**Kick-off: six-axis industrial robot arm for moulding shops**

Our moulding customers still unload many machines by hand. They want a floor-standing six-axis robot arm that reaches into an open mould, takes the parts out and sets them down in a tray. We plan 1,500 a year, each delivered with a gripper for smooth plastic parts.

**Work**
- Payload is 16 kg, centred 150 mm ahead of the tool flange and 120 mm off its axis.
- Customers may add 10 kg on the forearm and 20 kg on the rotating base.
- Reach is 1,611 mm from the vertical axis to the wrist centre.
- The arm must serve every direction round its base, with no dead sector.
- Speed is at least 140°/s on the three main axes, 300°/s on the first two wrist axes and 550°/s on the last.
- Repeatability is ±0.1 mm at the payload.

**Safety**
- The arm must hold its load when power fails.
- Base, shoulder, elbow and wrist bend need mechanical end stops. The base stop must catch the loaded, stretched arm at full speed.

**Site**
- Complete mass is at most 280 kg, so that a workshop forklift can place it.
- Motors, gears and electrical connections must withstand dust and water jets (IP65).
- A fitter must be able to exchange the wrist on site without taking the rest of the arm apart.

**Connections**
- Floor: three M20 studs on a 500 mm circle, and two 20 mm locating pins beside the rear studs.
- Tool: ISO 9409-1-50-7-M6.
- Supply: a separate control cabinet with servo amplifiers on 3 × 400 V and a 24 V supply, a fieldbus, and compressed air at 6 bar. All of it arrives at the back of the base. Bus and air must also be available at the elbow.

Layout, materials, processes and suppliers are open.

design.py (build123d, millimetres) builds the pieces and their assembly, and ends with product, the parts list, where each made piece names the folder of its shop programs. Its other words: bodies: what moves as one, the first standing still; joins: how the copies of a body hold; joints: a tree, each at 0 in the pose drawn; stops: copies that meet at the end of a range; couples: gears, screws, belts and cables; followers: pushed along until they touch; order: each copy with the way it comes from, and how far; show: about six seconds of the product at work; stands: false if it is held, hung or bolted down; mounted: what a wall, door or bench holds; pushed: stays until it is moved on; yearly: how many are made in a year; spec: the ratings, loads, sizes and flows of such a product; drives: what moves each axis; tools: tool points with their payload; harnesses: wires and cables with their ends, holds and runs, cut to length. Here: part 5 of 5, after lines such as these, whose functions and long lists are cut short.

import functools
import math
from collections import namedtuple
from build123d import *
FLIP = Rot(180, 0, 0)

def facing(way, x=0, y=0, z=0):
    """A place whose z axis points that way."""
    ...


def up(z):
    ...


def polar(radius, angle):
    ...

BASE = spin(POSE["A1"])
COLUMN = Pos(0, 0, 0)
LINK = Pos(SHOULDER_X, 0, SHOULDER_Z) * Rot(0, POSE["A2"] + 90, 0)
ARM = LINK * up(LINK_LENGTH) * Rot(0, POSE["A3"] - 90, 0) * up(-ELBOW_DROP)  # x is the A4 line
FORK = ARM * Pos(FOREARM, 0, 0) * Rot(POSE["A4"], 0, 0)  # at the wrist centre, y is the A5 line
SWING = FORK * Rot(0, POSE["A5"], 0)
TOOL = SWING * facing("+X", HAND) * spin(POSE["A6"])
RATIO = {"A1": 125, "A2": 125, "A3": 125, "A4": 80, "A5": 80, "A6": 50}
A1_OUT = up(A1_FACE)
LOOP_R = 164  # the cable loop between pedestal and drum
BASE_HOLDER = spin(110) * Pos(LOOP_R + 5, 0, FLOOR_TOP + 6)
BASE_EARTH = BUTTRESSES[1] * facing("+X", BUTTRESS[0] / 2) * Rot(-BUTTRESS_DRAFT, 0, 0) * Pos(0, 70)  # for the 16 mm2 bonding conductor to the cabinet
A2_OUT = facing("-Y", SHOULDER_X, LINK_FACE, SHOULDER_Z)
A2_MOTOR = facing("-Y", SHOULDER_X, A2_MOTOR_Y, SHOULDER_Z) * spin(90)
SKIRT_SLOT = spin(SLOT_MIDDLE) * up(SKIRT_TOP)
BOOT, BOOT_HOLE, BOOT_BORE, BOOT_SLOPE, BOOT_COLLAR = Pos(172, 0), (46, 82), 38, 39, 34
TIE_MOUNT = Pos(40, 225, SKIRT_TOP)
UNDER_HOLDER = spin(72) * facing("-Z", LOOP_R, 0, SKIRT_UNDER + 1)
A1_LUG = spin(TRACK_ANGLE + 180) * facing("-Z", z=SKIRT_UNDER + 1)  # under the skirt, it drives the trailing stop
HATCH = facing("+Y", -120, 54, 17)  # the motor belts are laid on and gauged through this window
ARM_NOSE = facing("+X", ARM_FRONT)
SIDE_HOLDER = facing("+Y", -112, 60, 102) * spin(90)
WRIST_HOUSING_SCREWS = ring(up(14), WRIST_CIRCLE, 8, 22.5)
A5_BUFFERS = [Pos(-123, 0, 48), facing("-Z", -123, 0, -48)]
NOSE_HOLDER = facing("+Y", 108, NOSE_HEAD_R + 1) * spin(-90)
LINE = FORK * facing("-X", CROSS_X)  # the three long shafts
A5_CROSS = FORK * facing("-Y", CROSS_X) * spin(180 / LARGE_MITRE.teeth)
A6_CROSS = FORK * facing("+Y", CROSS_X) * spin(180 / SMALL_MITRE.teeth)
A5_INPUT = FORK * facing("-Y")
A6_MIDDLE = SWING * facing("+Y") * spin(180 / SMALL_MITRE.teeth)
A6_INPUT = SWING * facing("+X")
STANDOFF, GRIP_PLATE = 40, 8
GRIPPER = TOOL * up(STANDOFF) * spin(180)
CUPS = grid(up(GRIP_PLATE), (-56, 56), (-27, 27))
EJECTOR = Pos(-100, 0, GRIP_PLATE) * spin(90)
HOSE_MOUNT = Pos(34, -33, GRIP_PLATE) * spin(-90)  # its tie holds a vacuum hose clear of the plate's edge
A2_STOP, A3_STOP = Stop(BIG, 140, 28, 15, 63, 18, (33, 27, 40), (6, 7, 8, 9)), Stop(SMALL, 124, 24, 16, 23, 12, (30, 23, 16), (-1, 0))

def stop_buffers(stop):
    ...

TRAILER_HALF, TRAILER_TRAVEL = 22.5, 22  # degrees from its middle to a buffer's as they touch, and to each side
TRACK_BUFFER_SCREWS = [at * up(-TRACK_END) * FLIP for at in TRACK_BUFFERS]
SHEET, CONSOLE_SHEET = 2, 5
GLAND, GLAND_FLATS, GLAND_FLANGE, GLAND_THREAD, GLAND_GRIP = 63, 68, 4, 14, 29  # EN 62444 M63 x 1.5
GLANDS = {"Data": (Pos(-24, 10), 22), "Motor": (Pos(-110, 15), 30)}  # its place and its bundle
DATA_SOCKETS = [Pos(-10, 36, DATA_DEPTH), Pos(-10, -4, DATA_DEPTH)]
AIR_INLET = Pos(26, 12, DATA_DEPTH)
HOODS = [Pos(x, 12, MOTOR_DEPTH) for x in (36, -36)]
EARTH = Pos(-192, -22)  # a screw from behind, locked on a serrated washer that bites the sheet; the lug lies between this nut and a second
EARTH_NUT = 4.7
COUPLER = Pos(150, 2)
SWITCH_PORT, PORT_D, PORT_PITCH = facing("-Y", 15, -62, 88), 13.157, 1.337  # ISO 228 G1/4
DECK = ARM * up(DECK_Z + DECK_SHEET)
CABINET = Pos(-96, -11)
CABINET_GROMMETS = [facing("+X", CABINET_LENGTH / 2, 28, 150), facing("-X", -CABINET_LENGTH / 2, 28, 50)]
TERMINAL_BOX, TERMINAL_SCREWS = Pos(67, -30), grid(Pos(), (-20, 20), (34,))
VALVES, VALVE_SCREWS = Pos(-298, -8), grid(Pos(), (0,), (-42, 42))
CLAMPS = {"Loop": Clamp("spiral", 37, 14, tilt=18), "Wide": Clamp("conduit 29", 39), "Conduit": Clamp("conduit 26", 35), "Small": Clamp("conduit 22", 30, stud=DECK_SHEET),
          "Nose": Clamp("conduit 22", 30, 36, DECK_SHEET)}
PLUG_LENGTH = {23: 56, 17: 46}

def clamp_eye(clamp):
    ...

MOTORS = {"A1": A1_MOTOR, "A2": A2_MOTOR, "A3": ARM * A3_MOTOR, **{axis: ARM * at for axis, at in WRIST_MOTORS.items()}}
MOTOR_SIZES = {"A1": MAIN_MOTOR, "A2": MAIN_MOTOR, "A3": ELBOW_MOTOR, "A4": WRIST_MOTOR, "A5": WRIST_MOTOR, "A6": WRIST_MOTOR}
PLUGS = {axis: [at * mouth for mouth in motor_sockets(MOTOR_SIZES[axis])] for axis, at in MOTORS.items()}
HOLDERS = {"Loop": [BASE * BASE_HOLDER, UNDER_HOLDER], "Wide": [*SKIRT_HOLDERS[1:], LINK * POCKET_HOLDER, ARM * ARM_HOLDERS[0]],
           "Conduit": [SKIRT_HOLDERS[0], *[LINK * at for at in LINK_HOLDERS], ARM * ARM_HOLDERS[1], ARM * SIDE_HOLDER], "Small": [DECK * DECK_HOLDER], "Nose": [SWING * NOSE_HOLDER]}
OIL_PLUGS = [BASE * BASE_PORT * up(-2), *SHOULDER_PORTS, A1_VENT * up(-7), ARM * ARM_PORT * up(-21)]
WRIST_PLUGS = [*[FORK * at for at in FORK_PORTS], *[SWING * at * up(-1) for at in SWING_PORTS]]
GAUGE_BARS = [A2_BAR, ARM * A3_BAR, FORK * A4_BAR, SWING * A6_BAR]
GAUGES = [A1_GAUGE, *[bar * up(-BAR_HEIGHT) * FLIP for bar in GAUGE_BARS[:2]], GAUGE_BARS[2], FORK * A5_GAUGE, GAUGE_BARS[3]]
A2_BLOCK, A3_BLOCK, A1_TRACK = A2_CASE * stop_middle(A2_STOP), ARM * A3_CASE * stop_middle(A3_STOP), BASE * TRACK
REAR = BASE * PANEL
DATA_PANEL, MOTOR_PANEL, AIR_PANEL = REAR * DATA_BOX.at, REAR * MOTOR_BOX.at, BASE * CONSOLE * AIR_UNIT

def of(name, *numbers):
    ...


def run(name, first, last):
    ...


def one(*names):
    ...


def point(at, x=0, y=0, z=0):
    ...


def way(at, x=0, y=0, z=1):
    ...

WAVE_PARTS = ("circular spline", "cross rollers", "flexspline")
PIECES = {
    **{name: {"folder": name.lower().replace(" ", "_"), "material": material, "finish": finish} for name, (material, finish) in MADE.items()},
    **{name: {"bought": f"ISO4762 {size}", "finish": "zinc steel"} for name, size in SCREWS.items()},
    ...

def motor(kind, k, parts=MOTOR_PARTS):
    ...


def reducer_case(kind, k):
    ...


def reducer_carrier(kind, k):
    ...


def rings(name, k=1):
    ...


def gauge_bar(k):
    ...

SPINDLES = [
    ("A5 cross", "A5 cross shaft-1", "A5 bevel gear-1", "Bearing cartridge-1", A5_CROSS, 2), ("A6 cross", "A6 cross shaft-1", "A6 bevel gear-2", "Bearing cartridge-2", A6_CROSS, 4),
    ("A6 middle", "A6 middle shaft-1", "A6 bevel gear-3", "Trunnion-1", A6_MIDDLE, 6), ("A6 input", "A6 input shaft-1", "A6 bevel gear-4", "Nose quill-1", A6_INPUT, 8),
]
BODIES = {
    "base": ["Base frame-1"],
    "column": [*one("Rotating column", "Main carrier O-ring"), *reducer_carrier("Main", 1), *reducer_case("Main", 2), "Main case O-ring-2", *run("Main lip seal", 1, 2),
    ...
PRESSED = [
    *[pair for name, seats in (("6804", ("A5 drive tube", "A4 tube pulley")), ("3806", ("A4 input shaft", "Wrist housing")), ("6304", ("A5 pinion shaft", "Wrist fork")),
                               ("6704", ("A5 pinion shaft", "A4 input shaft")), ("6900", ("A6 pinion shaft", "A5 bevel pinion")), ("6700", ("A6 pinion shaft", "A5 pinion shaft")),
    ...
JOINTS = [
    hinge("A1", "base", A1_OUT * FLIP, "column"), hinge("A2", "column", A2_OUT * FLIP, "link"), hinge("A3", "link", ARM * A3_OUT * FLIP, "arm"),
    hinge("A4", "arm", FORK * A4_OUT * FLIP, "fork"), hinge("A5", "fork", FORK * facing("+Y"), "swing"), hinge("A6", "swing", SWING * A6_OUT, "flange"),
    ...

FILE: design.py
# A5's train also turns once with each turn of A4, and A6's with A4 and A5; the controller corrects this. Each ratio holds with the other axes still
COUPLES = [
    {"follows": "A1 rotor", "drive": "A1", "ratio": RATIO["A1"] - 1, "between": ["A1 input gear-1", "Main reducer crank-1"], "unit": True},
    {"follows": "A2 rotor", "drive": "A2", "ratio": -RATIO["A2"], "between": ["A2 input gear-1", "Main reducer crank-4"], "unit": True},
    {"follows": "A3 rotor", "drive": "A3", "ratio": RATIO["A3"], "between": ["A3 input gear-1", "Elbow reducer crank-1"], "unit": True},
    {"follows": "A4 shaft", "drive": "A4", "ratio": RATIO["A4"] + 1, "between": ["A4 wave generator-1", "Wrist circular spline-1"], "unit": True},
    {"follows": "A4 rotor", "drive": "A4 shaft", "between": ["Motor pulley-1", "A4 tube pulley-1"], "belt": "Motor belt-1"},
    {"follows": "A5 input", "drive": "A5", "ratio": -RATIO["A5"] - 1, "between": ["A5 wave generator-1", "Wrist circular spline-2"], "unit": True},
    {"follows": "A5 cross", "drive": "A5 input", "between": ["Wrist pulley-1", "Wrist pulley-3"], "belt": "Wrist belt-1"},
    {"follows": "A5 shaft", "drive": "A5 cross", "ratio": -1, "between": ["A5 bevel pinion-1", "A5 bevel gear-1"]},
    {"follows": "A5 rotor", "drive": "A5 shaft", "between": ["Motor pulley-2", "A5 tube pulley-1"], "belt": "Motor belt-2"},
    {"follows": "A6 input", "drive": "A6", "ratio": -RATIO["A6"], "between": ["A6 wave generator-1", "A6 flexspline-1"], "unit": True},
    {"follows": "A6 middle", "drive": "A6 input", "ratio": -1, "between": ["A6 bevel gear-3", "A6 bevel gear-4"]},
    {"follows": "A6 cross", "drive": "A6 middle", "between": ["Wrist pulley-2", "Wrist pulley-4"], "belt": "Wrist belt-2"},
    {"follows": "A6 shaft", "drive": "A6 cross", "ratio": -1, "between": ["A6 bevel gear-1", "A6 bevel gear-2"]},
    {"follows": "A5 roller", "drive": "A5 input", "between": ["Bearing 63801 outer-1", "Wrist pulley-3"], "belt": "Wrist belt-1", "crossed": True},  # it runs on the belt's back
    {"follows": "A6 roller", "drive": "A6 cross", "between": ["Bearing 63801 outer-2", "Wrist pulley-2"], "belt": "Wrist belt-2", "crossed": True},  # it runs on the belt's back
]
# Motor torque x ratio x 0.85 on the main axes and x 0.75 on A4 and A5, and 2.5 times that at peak; A6 is limited by its strain wave unit.
DRIVES = [
    {"joint": "A1", "by": motor("Main", 1)[:2], "rated": 950, "peak": 2400, "speed": 156, "brake": True},
    {"joint": "A2", "by": motor("Main", 2)[:2], "rated": 950, "peak": 2400, "speed": 156, "brake": True},
    {"joint": "A3", "by": motor("Elbow", 1)[:2], "rated": 480, "peak": 1200, "speed": 156, "brake": True},
    {"joint": "A4", "by": motor("Wrist", 1)[:2], "rated": 78, "peak": 195, "speed": 330, "brake": True},
    {"joint": "A5", "by": motor("Wrist", 2)[:2], "rated": 78, "peak": 195, "speed": 330, "brake": True, "with": "A4"},
    {"joint": "A6", "by": motor("Wrist", 3)[:2], "rated": 27, "peak": 69, "speed": 615, "brake": True, "with": "A4"},  # and with A5
]

# ---------------------------------------------------------------- Order of assembly


def put(copies, at=None, travel=40, side=1):
    """A step: the copies come in along the z axis of that place, from above it or, with side -1, from below."""
    return {"put": [copies] if isinstance(copies, str) else copies, **({"from": way(at, z=side), "travel": travel} if at else {})}


def group(name, steps_aside, at, travel, side=1):
    return [{"group": name, "steps": steps_aside}, put(f"@{name}", at, travel, side)]


def led_in(copy, at, *moves):
    """A step round a corner; the moves lead from its place outward."""
    return {"put": [copy], "path": [way(at, *move) for move in moves]}


def key_in(copy, at):
    return put(copy, at * facing("+X"), 8)


def reducer_in(kind, k, at, *on_bench):
    return group(f"{kind} reducer {k}", [put(reducer_case(kind, k) + reducer_carrier(kind, k)), *on_bench, put(f"{kind} case O-ring-{k}", at, 50, -1), put(f"{kind} carrier O-ring-{k}", at)], at, 120)


def motor_in(axis, kind, k, *on_shaft):
    at = MOTORS[axis]
    return [*group(f"{axis} motor", [put(motor(kind, k)), *[put(copy, at, 70) for copy in on_shaft]], at, 340, -1), put(run(f"{kind} motor screw", 4 * k - 3, 4 * k), at, 340, -1)]


def bearings_in(housing, at, k, seal=None):
    return [put(housing), *([put(f"Spindle lip seal-{seal}", at, 20, -1)] if seal else []), put(rings("6900", k), at, 20, -1), put(rings("6900", k + 1), at, 20)]


def spindle_in(index, *more):
    body, shaft, gear, housing, at, k = SPINDLES[index]
    bearings = bearings_in(housing, at, k, None if housing == "Nose quill-1" else index + 1)
    if housing == "Trunnion-1":
        bearings += [put(rings("6810"), at, 40, -1), put("Trunnion O-ring-1", at, 30, -1)]
    elif housing != "Nose quill-1":
        bearings.append(put(f"Cartridge O-ring-{index + 1}", at, 30, -1))
    return group(f"{body} spindle", [put(shaft), key_in(f"Small key-{k + 1}", at), put(gear, at, 30, -1), put(f"Small circlip-{k}", at, 10, -1),
                                     *group(f"{body} bearings", bearings, at, 110), key_in(f"Small key-{k + 2}", at), *[put(copy, at, 70) for copy in more]], at, 140)


def wave_in(kind, k, axis, at, travel, *more):
    parts = [*[f"{kind} {part}-{k}" for part in WAVE_PARTS], f"{axis} wave generator-1"]
    return group(f"{axis} unit", [put(parts), put(f"{kind} case O-ring-{k}", at, 15, -1), put(f"{kind} hub O-ring-{k}", at, 15), *more], at, travel)


def stop_in(axis, stop, at):
    buffers = [put(f"{axis} buffer-{n}", at * seat, 15) for n, seat in enumerate(stop_buffers(stop), 1)]
    return [*group(f"{axis} stop", [put(f"{axis} stop block-1"), *buffers], at, 50), put(run(f"{axis} stop screw", 1, len(stop.screws)), at, 70)]


def gauge_in(k, axis):
    (bar, bolt, *pins), at = gauge_bar(k), GAUGE_BARS[k - 1]
    return [put(pins, at, 20), *group(f"gauge {axis}", [put(bar), put(f"Gauge cartridge-{axis}", GAUGES[axis - 1], 20)], at, 30), put(bolt, at)]


def belt_in(k, at, pulley, clip):
    roller = group(f"roller {k}", [put(f"Belt eccentric-{k}"), put(rings("63801", k), at, 15, -1)], at, 30)
    return [put(f"Wrist belt-{k}", at), put(pulley, at), put(clip, at), *roller, put(f"Eccentric screw-{k}", at),
            put(f"Cover gasket-{k}", at), put(f"Belt cover-{k}", at), put(run("Cover screw", 6 * k - 5, 6 * k), at)]


SWING_STEPS = [
    put("Swing housing-1"), *spindle_in(3, "Small circlip-9"), put(run("Quill screw", 1, 4), A6_INPUT, 90),
    *wave_in("A6", 1, "A6", A6_INPUT, 70), put(run("A6 spline screw", 1, 12), A6_INPUT), put("Generator screw-2", A6_INPUT), put("Tool flange-1", A6_INPUT), put(run("A6 output screw", 1, 8), A6_INPUT),
    *wave_in("Wrist", 2, "A5", A5_INPUT, 40), put(run("Spline screw", 13, 24), A5_INPUT), *gauge_in(4, 6), put("Nose holder-1", SWING * NOSE_HOLDER),
]
A6_PINION_STEPS = [put("A6 pinion shaft-1"), put(rings("6900"), LINE, 30, -1), key_in("Small key-13", LINE), put("A6 bevel gear-1", LINE, 30, -1), put("Small circlip-1", LINE, 10, -1)]
A5_PINION_STEPS = [put("A5 pinion shaft-1"), put(rings("6304"), LINE, 40, -1), key_in("Wide key-7", LINE), put("A5 bevel pinion-1", LINE, 30, -1),
                   *group("A6 pinion", A6_PINION_STEPS, LINE, 180, -1), put("A6 lip seal-1", LINE), put(rings("6700"), LINE)]
WRIST_STEPS = [
    put("Wrist fork-1"), *group("A5 pinion", A5_PINION_STEPS, LINE, 80),
    *wave_in("Wrist", 1, "A4", LINE, 130, *group("A4 input", [put("A4 input shaft-1"), key_in("Wide key-5", LINE)], LINE, 40), put("Large circlip-1", LINE, 10, -1)), put(run("Spline screw", 1, 12), LINE),
    *group("wrist housing", [put("Wrist housing-1"), put("A4 lip seal-1", LINE, 110), put(rings("3806"), LINE, 110)], LINE, 120),
    put("Large circlip-2", LINE, 90), put(run("Bearing washer", 1, 8), LINE, 90), put(run("A4 output screw", 1, 8), LINE, 130), put("A5 lip seal-1", LINE, 80), put(rings("6704"), LINE, 80),
    *[step for key, axis in (("Small key-14", "A6"), ("Wide key-8", "A5"), ("Wide key-6", "A4")) for step in (led_in(key, LINE, (4, 0, 0), (0, 0, 90)), put(f"{axis} coupling sleeve-1", LINE, 110))],
    *spindle_in(0, "Wrist pulley-1", "Small circlip-3"), put(run("Cartridge screw", 1, 4), A5_CROSS),
    *spindle_in(1, "Wrist pulley-2", "Small circlip-5"), put(run("Cartridge screw", 5, 8), A6_CROSS),
    *group("swing housing", SWING_STEPS, FORK * facing("+X"), 130),
    *group("A5 input spindle", [put("A5 input shaft-1"), key_in("Small key-11", A5_INPUT), *group("sleeve", bearings_in("Centring sleeve-1", A5_INPUT, 10, 4), A5_INPUT, 50),
                                key_in("Small key-12", A5_INPUT)], A5_INPUT, 50),
    put(run("A5 output screw", 1, 8), A5_INPUT), put("Generator screw-1", A6_MIDDLE, 110), put("Wave spring-1", A6_MIDDLE), *spindle_in(2), put(run("Trunnion screw", 1, 6), A6_MIDDLE),
    *belt_in(1, A5_INPUT, "Wrist pulley-3", "Small circlip-10"), *belt_in(2, A6_MIDDLE, "Wrist pulley-4", "Small circlip-7"),
    *[step for k, at in enumerate(A5_BUFFERS, 1) for step in (put(f"A5 buffer-{k}", FORK * at), put(run("Buffer screw", 2 * k - 1, 2 * k), FORK * at))],
    *[put(f"Wrist oil plug-{k}", at, 30) for k, at in enumerate(WRIST_PLUGS, 1)], *gauge_in(3, 4), put("Gauge cartridge-5", GAUGES[4]),
]
# The long shafts, their bearings and their pulleys are built up on the bench and go into the arm as one.
LONG_SHAFT_STEPS = [
    put("A4 drive tube-1"), key_in("Wide key-1", LINE), key_in("Wide key-2", LINE),
    *group("A4 pulley", [put("A4 tube pulley-1"), put("Bearing retainer-1", LINE, 40, -1), put(rings("6808"), LINE, 40, -1)], LINE, 30),
    *group("middle shaft", [put("A5 drive tube-1"), put("Steady bush-1", LINE, 260, -1), put(rings("6804"), LINE), key_in("Wide key-3", LINE), key_in("Wide key-4", LINE)], LINE, 510),
    put("A5 tube pulley-1", LINE, 60),
    *group("inner shaft", [put("A6 drive shaft-1"), key_in("Small key-2", LINE)], LINE, 540), key_in("Small key-1", LINE),
]
ORDER = [
    put("Base frame-1"), put("Oil plug-1", OIL_PLUGS[0], 20), *[put(run(f"Anchor {part}", 1, 3), COLUMN, 110) for part in ("stud", "washer", "nut")],
    led_in("Loop holder-1", BASE * BASE_HOLDER, (0, 0, 100), (-6, 24, 0), (0, 0, 270)), put("Bonding washer-1", BASE * BASE_EARTH), put("Bonding screw-1", BASE * BASE_EARTH),
    put(["Notch post-1", *run("Stop dowel", 1, 2)], COLUMN), put("A1 stop track-1", COLUMN, 100), put(run("Track screw", 1, 4), COLUMN, 110), put([*run("A1 buffer", 1, 2), "Trailing stop-1"], COLUMN, 70),
    *[put(f"A1 buffer screw-{k}", A1_TRACK * at) for k, at in enumerate(TRACK_BUFFER_SCREWS, 1)], put("A1 stop keeper-1", COLUMN), put(run("Keeper screw", 1, 8), COLUMN),
    *reducer_in("Main", 1, A1_OUT), put(run("Main case screw", 1, 16), COLUMN, 90),
    *group("column", [put("Rotating column-1"), put("Diamond pin-1", COLUMN, 20, -1), put("Main lip seal-1", COLUMN, 350), put("Main lip seal-2", A2_MOTOR, 40, -1), put("Loop holder-2", UNDER_HOLDER),
                      *group("lug", [put("A1 stop lug-1"), put(run("Stop dowel", 3, 4), A1_LUG, 20, -1)], A1_LUG, 40), put(run("Lug screw", 1, 2), A1_LUG),
                      put([*run("Wide holder", 1, 2), "Conduit holder-1", "Tie mount-1", "Gauge cartridge-1"], COLUMN), *[put(f"Oil plug-{k}", at, 20) for k, at in enumerate(OIL_PLUGS[1:4], 2)]], COLUMN, 100),
    put("Main clamp ring-1", COLUMN, 350), put(run("Column screw", 1, 12), COLUMN, 350), *motor_in("A1", "Main", 1, "A1 input gear-1", "Sealing washer-1", "Input gear screw-1"),
    *reducer_in("Main", 2, A2_OUT, put(run("Dowel", 1, 2), A2_OUT)), put(run("Main case screw", 17, 28), A2_OUT, 70), *stop_in("A2", A2_STOP, A2_BLOCK), *gauge_in(1, 2),
    *motor_in("A2", "Main", 2, "A2 input gear-1", "Sealing washer-2", "Input gear screw-2"),
    *group("link", [put("Link arm-1"), put(run("Diamond pin", 2, 3), A2_OUT, 20, -1)], A2_OUT, 60),
    put("Main clamp ring-2", A2_OUT, 150), put(run("Shoulder screw", 1, 12), A2_OUT, 150), put([*run("Conduit holder", 2, 3), "Wide holder-3"], A2_OUT, 100),
    *group("arm", [put("Arm housing-1"), put("Elbow lip seal-1", A2_OUT, 120, -1), *reducer_in("Elbow", 1, A2_OUT, put("Dowel-3", A2_OUT)), put(run("Elbow case screw", 1, 14), A2_OUT, 70),
                   *stop_in("A3", A3_STOP, A3_BLOCK), *gauge_in(2, 3), *motor_in("A3", "Elbow", 1, "A3 input gear-1", "Sealing washer-3", "Input gear screw-3"),
                   put(["Wide holder-4", "Conduit holder-4"], ARM), put("Conduit holder-5", ARM * SIDE_HOLDER), put("Oil plug-5", OIL_PLUGS[4])], A2_OUT, 60, -1),
    put("Elbow clamp ring-1", A2_OUT, 150), put(run("Elbow screw", 1, 12), A2_OUT, 150),
    *group("long shafts", LONG_SHAFT_STEPS, LINE, 560), put(run("Retainer screw", 1, 3), LINE, 80),
    *[step for k in (1, 2) for step in ({"put": [f"Motor belt-{k}"], "in_place": "threaded"}, *motor_in(f"A{k + 3}", "Wrist", k, f"Motor pulley-{k}", f"End washer-{k}", f"End screw-{k}"))],
    *motor_in("A6", "Wrist", 3, "Shaft coupling-1"), *[led_in(copy, ARM * HATCH, (0, 0, 4), (0, 60, 0), (0, 0, 80)) for copy in one("Hatch gasket", "Belt hatch")], put(run("Hatch screw", 1, 6), ARM * HATCH),
    put("Wrist dowel-1", ARM * ARM_NOSE, 20), *group("wrist", WRIST_STEPS, LINE, 80, -1),
    *[led_in(f"Wrist screw-{k}", ARM * ARM_NOSE, (0, 0, 50), (seat.position.X, seat.position.Y, 0)) for k, seat in enumerate(WRIST_HOUSING_SCREWS, 1)],
    put("Flange dowel-1", TOOL), put("Gripper adapter-1", TOOL),
    *group("gripper", [put("Gripper plate-1"), put([*run("Suction cup", 1, 4), "Tie mount-2"], TOOL), put("Ejector-1", TOOL, 60), put(run("Ejector screw", 1, 2), TOOL, 60)], TOOL, 60),
    put(run("Gripper screw", 1, 4), TOOL, 70),
    *group("deck", [put("Deck plate-1"), put("Small holder-1", DECK)], ARM, 80), put(run("Deck screw", 1, 4), ARM),
    *group("cabinet", [put("Cabinet tray-1"), *[put(f"Grommet-{k}", DECK * at, 10) for k, at in enumerate(CABINET_GROMMETS, 1)],
                       put(run("Clinch nut", 1, 4), A2_OUT, 10, -1), put(run("Clinch nut", 5, 8), A2_OUT, 10)], ARM, 40), put(run("Tray screw", 1, 4), ARM, 200),
    put("IO node-1", ARM, 200), put(run("Node screw", 1, 2), ARM, 200), put(one("Terminal box", "Valve block"), ARM, 200), put(run("Deck unit screw", 1, 4), ARM, 200),
    *[put(of(f"Plug M{MOTOR_SIZES[axis].plug}", 2 * (k % 3) + 1, 2 * (k % 3) + 2), PLUGS[axis][0], 15) for k, axis in enumerate(MOTORS)],
    # The cable set goes in here, and comes out the same way: its loop is fed down the open hand hole while the column is turned,
    # the upper clamp is shut through that hole and the lower one through the base's window, before covers and console go on.
    *[put(half, COLUMN, 20) for half in run("Skirt cover", 1, 2)], put(run("Skirt screw", 1, 6), COLUMN), put("Cable boot-1", COLUMN, 10),
    *group("console", [put("Console-1"), put("Earth stud-1", REAR, 30, -1), put(one("Earth lock washer", "Data gland", "Motor gland"), REAR, 50), put(run("Gland nut", 1, 2), REAR, 40, -1),
                       put("Earth nut-1", REAR)], REAR, 160),
    put(run("Console screw", 1, 4), REAR),
    put([*run("Board standoff", 1, 4), *run("Data box pillar", 1, 4), *run("Motor box pillar", 1, 4), "Bus coupler-1"], REAR),
    put("Resolver board-1", REAR, 80), put([*run("Board screw", 1, 4), *run("Console unit screw", 1, 4)], REAR, 80),
    put("Air service unit-1", AIR_PANEL), put(run("Console unit screw", 5, 6), AIR_PANEL), put("Pressure switch-1", AIR_PANEL * SWITCH_PORT),
    put("Earth lock washer-2", REAR, 80), put("Earth nut-2", REAR, 80), put(one("Data box gasket", "Motor box gasket"), REAR, 80),
    *group("data box", [put("Data box-1"), put(one("Panel socket", "Switch socket", "Air bulkhead"), REAR), put([*run("Socket screw", 1, 8), *run("Blanking plug", 1, 2)], REAR),
                        put("Bulkhead nut-1", REAR, 80, -1)], REAR, 90),
    *group("motor box", [put("Motor box-1"), *[put(one(f"{name} housing", f"{name} hood"), REAR) for name in ("Connector", "Bus connector")],
                         put(run("Connector screw", 1, 8), REAR, 100)], REAR, 90),
    put([*run("Box screw", 1, 8), *run("Plug M23", 7, 8)], REAR),
    put("Cabinet hood-1", ARM, 200), put(run("Hood screw", 1, 4), A2_OUT), put(run("Hood screw", 5, 8), A2_OUT, 20, -1),
]

# ---------------------------------------------------------------- Wiring
# Rails, all from the control cabinet, which also holds their fuses, the amplifiers and the two-channel stop circuit of the fenced cell:
#   400 V, three phases a motor, through X30: 7.5 A on A1 and A2, 4 A on A3, 1.7 A on A4 to A6; each in its motor cable.
#   24 V brake outputs through X30: 0.9 A on A1 and A2, 0.7 A on A3, 0.4 A on A4 to A6; two cores of each motor cable. A stop drops both rails.
#   24 V, 0.3 A through X31 to the resolver board, which excites and reads each resolver and winding sensor by its resolver cable (J1 to J6).
#   24 V, 1 A and the fieldbus through the bus coupler and X60 to the terminal box, on to the IO node and from there to the valves.
#   24 V, 0.1 A from the bus coupler through X60 and X61 to the pressure switch and back. Air at 6 bar from the regulator to the valves and on to the gripper's ejector.

CONTACT_PITCH = 5
GUARD, WIDE, MEDIUM, THIN, _ = (clamp.cover for clamp in CLAMPS.values())


def held(kind, k, side=1):
    eye = HOLDERS[kind][k - 1] * clamp_eye(CLAMPS[kind])
    return {"by": f"{kind} holder-{k}", "at": point(eye), "along": way(eye, 0, side, 0)}


def end_on(copy, by, at, z=0, **more):
    return {"on": copy, "by": by, "at": point(at, z=z), "out": way(at), **more}


def insert(housing, hood, abreast, count, keyed):
    """The back of a heavy-duty connector. Its cores are crimped on the bench, pass the gland singly and then latch in."""
    back, rows = MOTOR_PANEL * hood * FLIP * up(10), math.ceil(count / abreast)
    pins = {str(k + 1): point(back, CONTACT_PITCH * (k % abreast - (abreast - 1) / 2), CONTACT_PITCH * (k // abreast - (rows - 1) / 2)) for k in range(count)}
    return end_on(housing, "ferrule", back, keyed=keyed, pins=pins)


def round_a1(radius, angle, z, at=COLUMN):
    return point(at, *polar(radius, angle), z)


def path(at, *points):
    return [point(at, *spot) for spot in points]


def motor_ends():
    ends = {}
    for k, (axis, stator) in enumerate(zip(MOTORS, [*run("Main motor stator", 1, 2), "Elbow motor stator-1", *run("Wrist motor stator", 1, 3)])):
        d = MOTOR_SIZES[axis].plug
        for n, (kind, pins) in enumerate((("XM", 6), ("XP", 12))):
            ends[f"{kind}{k + 1}"] = end_on(stator, f"M{d} {pins}", PLUGS[axis][n], PLUG_LENGTH[d], drawn=f"Plug M{d}-{2 * (k % 3) + n + 1}", keyed="numbered sleeve and cut length")
    return ends


MOTOR_AMPS = [(7.5, 0.9), (7.5, 0.9), (4, 0.7), *[(1.7, 0.4)] * 3]  # of a phase and of the brake
MOTOR_CABLES = [(1.5, 11), (1.5, 11), (0.75, 9), *[(0.5, 8)] * 3]  # mm2 of a core, and diameter


def motor_cores(k):
    amps, brake = MOTOR_AMPS[k - 1]
    nets = [("U", "brown", amps), ("V", "black", amps), ("PE", "green-yellow", 0), ("BRAKE+", "red", brake), ("BRAKE-", "blue", brake), ("W", "grey", amps)]
    return [[net if net == "PE" else f"{net}{k}", str(6 * k - 6 + pin), str(pin), colour, load] for pin, (net, colour, load) in enumerate(nets, 1)]


def motor_tails():
    """Jackets and screens end at the gland, and the cores go on to X30."""
    return [[net, f"X30.{pin}", f"jackets.{pin}", f"{size} mm2 {colour} 600 V", load] for k, (size, _) in enumerate(MOTOR_CABLES, 1) for net, pin, _, colour, load in motor_cores(k)]


def motor_cables():
    cables = []
    for k, (size, d) in enumerate(MOTOR_CABLES, 1):
        cables.append({"kind": f"6x{size} screened robot cable 600 V", "d": d, "from": "jackets", "to": f"XM{k}", "cores": motor_cores(k)})
        pairs = [(f"EXC{k}", 10, "white"), ("GND", 7, "brown"), (f"SIN{k}_P", 1, "green"), (f"SIN{k}_N", 2, "yellow"), (f"COS{k}_P", 11, "grey"), (f"COS{k}_N", 12, "pink"),
                 (f"TEMP{k}", 8, "blue"), ("GND", 9, "red"), ("SHIELD", 3, "black")]  # the last is the screen's drain wire
        cables.append({"kind": "8x0.14 screened twisted-pair robot cable", "d": 6.5, "from": f"J{k}", "to": f"XP{k}",
                       "cores": [[net, str(pin), str(far), colour, 0.03] for pin, (net, far, colour) in enumerate(pairs, 1)]})
    return cables


def lead(name, after, first, second, way_between, cable):
    """A harness of one cable or hose."""
    return {"name": name, "after": after, "ends": {"a": first, "b": second}, "runs": [["a", *way_between, "b"]], "cables": [{**cable, "from": "a", "to": "b"}]}


def cores(*nets):
    return [[net, str(pin), str(pin), colour, amps] for pin, ((net, amps), colour) in enumerate(zip(nets, ("brown", "white", "blue", "black")), 1)]


BUS = {"kind": "4x0.5 grey screened robot cable", "d": 7, "cores": cores(("TOOL24V", 1), ("BUS_A", 0.05), ("TOOL0V", 1), ("BUS_B", 0.05))}
PRESSURE = {"kind": "2x0.34 grey cable", "d": 4.6, "cores": [["AIR24V", "1", "1", "brown", 0.1], ["AIR_OK", "4", "4", "black", 0.1]]}
TRUNK = {"kind": "6x0.5 grey screened robot cable", "d": 8, "cores": [*BUS["cores"], ["AIR24V", "5", "5", "grey", 0.1], ["AIR_OK", "6", "6", "pink", 0.1]]}
SOLENOIDS = {"kind": "4x0.25 grey cable", "d": 4.6, "cores": cores(("VALVE1", 0.05), ("VALVE2", 0.05), ("TOOL0V", 0.15), ("VALVE3", 0.05))}
MAIN_HOSE, THIN_HOSE = {"kind": "PU hose 6x4", "d": 6}, {"kind": "white PU hose 4x2.5", "d": 4}
NODE = DECK * CABINET * up(SHEET)
LOOP = [round_a1(LOOP_R, angle, z, BASE) for angle, z in ((80, 104), (40, 100), (0, 100), (-35, 104), (-70, 150), (-85, 245), (-70, 340), (-35, 384), (15, 386))]
# By cup: the ejector's port, the hose's length and its way round the plate's edge. The third cup's hose crosses the plate and is tied.
VACUUM = {1: (6, 16, 185, (-75, 50, -15), (-60, 0, -26)), 2: (-6, 16, 160, (-60, 55, -25)), 4: (-6, 30, 238, (0, 62, 15), (52, 50, -18))}


def vacuum_ends(k, y, z):
    return (end_on("Ejector-1", "fitting", GRIPPER * EJECTOR * facing("+X", 24, y, z)),
            end_on(f"Suction cup-{k}", "fitting", GRIPPER * CUPS[k - 1] * FLIP, GRIP_PLATE))


HARNESSES = [
    {"name": "Robot", "after": "Plug M17-6",
     "ends": {
         **motor_ends(),
         **{f"J{k}": {"board": "Resolver board-1", "ref": f"J{k}", "keyed": "numbered sleeve"} for k in range(1, 7)},
         "X30": insert("Connector housing-1", HOODS[0], 4, 41, "40-way pin insert and code pins"),
         "jackets": {"by": "strip", "at": point(REAR * GLANDS["Motor"][0], z=-16), "along": way(REAR)},
         "X60": insert("Bus connector housing-1", HOODS[1], 2, 6, "16-way socket insert and code pins"),
         "X61": end_on("Switch socket-1", "solder", DATA_PANEL * DATA_SOCKETS[1] * FLIP, 8),
         "earth": end_on("Earth stud-1", "ring M5", REAR * EARTH * facing("+X", z=EARTH_NUT + 1), row=way(REAR)),
         "air in": end_on("Air bulkhead-1", "fitting", DATA_PANEL * AIR_INLET * FLIP, 16),
         "terminals": end_on("Terminal box-1", "M12 4", DECK * TERMINAL_BOX * facing("+Y", 0, 28, 60)),
         "valve air": end_on("Valve block-1", "fitting", DECK * VALVES * facing("+Y", 20, 35, 20))},
     "holds": {
         **{name: {"by": f"{name} gland-1", "at": point(REAR * at, z=-GLAND_GRIP), "along": way(REAR, z=-1), "after": "Console screw-1"} for name, (at, _) in GLANDS.items()},
         "base": held("Loop", 1, -1), "under": held("Loop", 2),
         "slot": {"by": "Cable boot-1", "at": point(SKIRT_SLOT * BOOT, 0, *polar(BOOT_COLLAR, BOOT_SLOPE)), "along": way(SKIRT_SLOT, 0, *polar(1, BOOT_SLOPE)), "after": "Cable boot-1"},
         **{name: held("Wide", k) for k, name in enumerate(("skirt in", "skirt back", "pocket", "arm in"), 1)},
         **{name: held("Conduit", k) for k, name in enumerate(("skirt out", "link low", "link high", "arm out", "side"), 1)},
         "skirt far": {"tie": "Tie mount-1", "at": point(TIE_MOUNT, z=18), "along": [1, 0, 0]}},
     "runs": [
         # The leads of each box lie in a service loop: it is lifted off its pillars and held 100 away with all of them connected.
         ["jackets", 13, "Motor"], ["X30", 200, *path(REAR, (-116, -8, 38), (-146, -30, 30), (-170, -8, 22), (-145, 12, 16)), "jackets"],
         ["X60", 215, *path(REAR, (-185, 55, 30), (-145, 68, 30), (-115, 42, 22)), "Motor"],
         ["X30", 220, *path(REAR, (-90, -15, 30), (-105, -50, 22), (-150, -50, 12)), "earth"],
         ["X61", 215, *path(REAR, (20, -30, 38), (-15, -45, 38), (-40, -20, 32)), "Data"], ["air in", 225, *path(REAR, (55, 55, 36), (10, 68, 38), (-28, 48, 38)), "Data"],
         *[[f"J{k}", length, "Data"] for k, length in enumerate((89, 77, 70, 70, 77, 89), 1)],
         {"via": ["Motor", 215, "base"], "cover": "braid"}, {"via": ["Data", 250, round_a1(LOOP_R - 4, 150, 185, BASE), "base"], "cover": "braid"},
         {"via": ["base", 1160, *LOOP, "under"], "cover": GUARD},  # a hard polyethylene guard, greased, slides on the painted walls
         {"via": ["under", 195, "slot"], "cover": "braid"},
         *[["slot", length, [-185, 120, 540], [-135, 165, z], f"{kind}1"] for kind, length, z in (("XM", 365, 600), ("XP", 355, 635))],
         *[{"via": ["skirt far", length, [95, y, 560], [100, y, 740], f"{kind}2"], "cover": "grey braid"} for kind, length, y in (("XM", 415, 210), ("XP", 415, 245))],
         {"via": ["slot", 460, [-165, 115, 520], [-150, 190, 540], [-60, 222, 475], "skirt far"], "cover": "braid"},
         {"via": ["slot", 175, "skirt back"], "cover": "braid"},
         {"via": ["skirt back", 196, round_a1(166, 216, 467), "skirt in"], "cover": WIDE},
         {"via": ["skirt back", 295, round_a1(202, 228, 466), "skirt out"], "cover": MEDIUM},
         {"via": ["skirt in", 542, [50, -185, 475], [150, -200, 500], [215, -200, 547], [250, -195, 630], "pocket"], "cover": WIDE},
         {"via": ["pocket", 1055, *path(LINK, (0, -165, 300), (0, -160, 500), (0, -180, 600)), [478, -215, 1328], [550, -205, 1360], [612, -160, 1385], [622, -70, 1418], "arm in"], "cover": WIDE},
         {"via": ["skirt out", 610, [60, -225, 460], [143, -245, 477], [227, -248, 520], [286, -248, 585], [312, -248, 683], "link low"], "cover": MEDIUM},
         {"via": ["link low", 331, "link high"], "cover": MEDIUM},
         {"via": ["link high", 620, [470, -248, 1225], [550, -248, 1287], [621, -245, 1344], [665, -200, 1390], [675, -100, 1430], "arm out"], "cover": MEDIUM},
         *[["arm in", length, *path(ARM, (175, 130, 90), (170, y, -20)), f"{kind}3"] for kind, length, y in (("XM", 365, 200), ("XP", 395, 240))],
         {"via": ["arm in", 355, *path(ARM, (130, 90, 122), (40, 110, 125), (-50, 94, 112)), "side"], "cover": MEDIUM},
         *[["side", length, plug] for plug, length in (("XM4", 260), ("XP4", 235), ("XM5", 140), ("XP5", 140), ("XM6", 190), ("XP6", 185))],
         ["arm out", 340, *path(ARM, (215, 100, 150), (130, 130, 205)), "terminals"],
         ["arm out", 660, *path(ARM, (190, 110, 150), (0, 120, 170), (-220, 110, 175)), "valve air"]],
     "wires": [["PE", "X30.41", "earth.1", "2.5 mm2 green-yellow"], *motor_tails()],
     "cables": [*motor_cables(), {**BUS, "from": "X60", "to": "terminals"}, {**MAIN_HOSE, "from": "air in", "to": "valve air"},
                {**PRESSURE, "from": "X61", "to": "X60", "cores": [[net, pin, str(far), *rest] for far, (net, pin, _, *rest) in enumerate(PRESSURE["cores"], 5)]}]},
    {"name": "Data link", "after": "Pressure switch-1",
     "ends": {"X31": end_on("Panel socket-1", "solder", DATA_PANEL * DATA_SOCKETS[0] * FLIP, 8), "J7": {"board": "Resolver board-1", "ref": "J7"}},
     "runs": [{"via": ["X31", 200, *path(REAR, (40, 35, 30), (75, -5, 35), (102, 20, 45)), "J7"], "cover": "twisted"}],
     "wires": [[net, f"X31.{pin}", f"J7.{pin}", f"AWG24 {colour}", amps]
               for pin, (net, colour, amps) in enumerate((("+24V", "red", 0.3), ("GND", "black", 0.3), ("DATA_A", "white", 0.05), ("DATA_B", "green", 0.05)), 1)]},
    lead("Pressure switch", "Plug M23-8", end_on("Pressure switch-1", "M12 4", AIR_PANEL * facing("-X", -50, -90, 89)),
         end_on("Switch socket-1", "M23 6", DATA_PANEL * DATA_SOCKETS[1], 20 + PLUG_LENGTH[23], drawn="Plug M23-8"), [560, *path(REAR, (-280, -160, 90), (-120, -170, 170), (0, -90, 205))], PRESSURE),
    lead("Bus coupler", "Plug M23-8", end_on("Bus coupler-1", "lead", REAR * COUPLER * facing("-Y", 0, -52, 60)),
         end_on("Bus connector hood-1", "lead", MOTOR_PANEL * HOODS[1] * facing("-Y", 0, -82, 60)), [460, *path(REAR, (100, -150, 70), (-120, -150, 115))], TRUNK),

    lead("Air supply", "Plug M23-8", end_on("Air service unit-1", "fitting", AIR_PANEL * facing("-Y", 15, -24, 24)), end_on("Air bulkhead-1", "fitting", DATA_PANEL * AIR_INLET, 16),
         [520, *path(REAR, (-250, 70, 90), (-180, 80, 180), (0, 50, 185))], MAIN_HOSE),
    lead("Node", "Deck unit screw-1", end_on("Terminal box-1", "lead", DECK * TERMINAL_BOX * up(137)), end_on("IO node-1", "lead", NODE * facing("+X", 55, 28, 148)),
         [280, *path(DECK, (85, -5, 190), (75, 17, 155), (27, 17, 150))], BUS),
    lead("Valves", "Deck unit screw-1", end_on("Valve block-1", "lead", DECK * VALVES * facing("+X", 31, 25, 50)), end_on("IO node-1", "lead", NODE * facing("-X", -55, 28, 48)), [120], SOLENOIDS),
    # Valve 1 feeds the ejector from its outlet that is open without current, so that a power failure drops no part; valve 2 blows off.
    {"name": "Gripper air", "after": "Cabinet hood-1",
     "ends": {**{f"valve {k}": end_on("Valve block-1", "fitting", DECK * VALVES * Pos(x, y), 74) for k, x, y in ((1, 16, 0), (2, -16, 22))},
              **{f"ejector {k}": end_on("Ejector-1", "fitting", GRIPPER * EJECTOR * facing("-X", 0, y, 24), 36) for k, y in ((1, -6), (2, 6))}},
     "holds": {"gather": {"at": point(DECK, -200, 62, 150), "along": way(DECK, 1, 0, 0)}, "deck": held("Small", 1, -1), "tool": held("Nose", 1)},
     "runs": [["valve 1", 200, point(DECK, -288, 10, 165), "gather"], ["valve 2", 230, point(DECK, -305, 20, 180), "gather"],
              ["gather", 565, *path(DECK, (20, 55, 190), (130, 40, 170), (160, 20, 50)), "deck"],
              {"via": ["deck", 1130, *path(ARM, (330, 80, 150), (385, 110, 90), (375, 110, 0), (340, 110, -165), (360, 110, -240), (420, 100, -300), (520, 80, -320), (610, 50, -260), (660, 30, -120)), "tool"], "cover": THIN},
              *[["tool", 470, *path(GRIPPER, (-110, 10, -35), (-200, -20, -10), (-190, -100, 25), (-120, -100, 32)), f"ejector {k}"] for k in (1, 2)]],
     "cables": [{**THIN_HOSE, "from": f"valve {k}", "to": f"ejector {k}"} for k in (1, 2)]},
    *[lead(f"Vacuum {k}", "Cabinet hood-1", *vacuum_ends(k, y, z), [length, *path(GRIPPER, (-95, 70, 22), *round_edge)], THIN_HOSE)
      for k, (y, z, length, *round_edge) in VACUUM.items()],
    {"name": "Vacuum 3", "after": "Cabinet hood-1", "ends": dict(zip("ab", vacuum_ends(3, 6, 30))),
     "holds": {"edge": {"tie": "Tie mount-2", "at": point(GRIPPER * HOSE_MOUNT, z=12), "along": way(GRIPPER * HOSE_MOUNT, 1, 0, 0)}},
     "runs": [["a", 223, *path(GRIPPER, (-95, 70, 22), (-20, 35, 22)), "edge"], ["edge", 105, *path(GRIPPER, (38, -47, 21), (46, -66, 1), (53, -46, -18)), "b"]],
     "cables": [{**THIN_HOSE, "from": "a", "to": "b"}]},
]

product = {
    "name": "Six-axis industrial robot, 16 kg",
    "yearly": 1500,
    "pieces": PIECES,
    "bodies": BODIES,
    "joins": [*[[*pair, "press"] for pair in PRESSED], *[[clip, "A4 input shaft-1", "snap"] for clip in run("Large circlip", 1, 2)]],
    "joints": JOINTS,
    "couples": COUPLES,
    "followers": [{"joint": "A1 trailer", "between": ["Trailing stop-1", "A1 stop lug-1"], "pushed": True}],
    "stops": [{"joint": "A1 trailer", "at": side * TRAILER_TRAVEL, "between": ["Trailing stop-1", pad]} for side, pad in zip((-1, 1), run("A1 buffer", 1, 2))],
    "drives": DRIVES,
    "tools": [{"on": "Tool flange-1", "at": point(TOOL, 0, 120, 150), "payload_kg": 16}],
    "harnesses": HARNESSES,
    "order": ORDER,
    "show": [
        {"move": {"A1": -80, "A2": -20, "A3": 25, "A4": 100, "A5": 40}, "seconds": 1.2},
        {"move": {"A2": 25, "A3": -10, "A5": 30, "A6": 90}, "seconds": 1},
        {"move": {"A2": -25, "A3": 15, "A5": -5}, "seconds": 1},
        {"move": {"A1": 55, "A2": 20, "A3": -10, "A5": 127, "A6": -90}, "seconds": 1.5},
        {"move": {"A2": 32, "A3": 0, "A5": 105}, "seconds": 0.7},
        {"move": {"A1": 0, "A2": 0, "A3": 0, "A4": 0, "A5": 0, "A6": 0}, "seconds": 1.2},
    ],
    "stands": False,
    "mounted": ["Base frame-1", *run("Anchor stud", 1, 3)],
    # 235 kg of robot and an estimated 12 kg of deck, dress pack and gripper.
    "spec": {"grams": 247000, "volts": 400, "mates": [["Tool flange-1", "PCD 50"]],
             "loads": [{"on": "Tool flange-1", "newtons": 157}, {"on": "Arm housing-1", "newtons": 98}, {"on": "Rotating column-1", "newtons": 196}],
             "flows": [{"of": "air", "bar": 6, "in": point(DATA_PANEL * AIR_INLET, z=14), "out": point(DATA_PANEL * AIR_INLET, z=-14), "bore": 4}]},
}
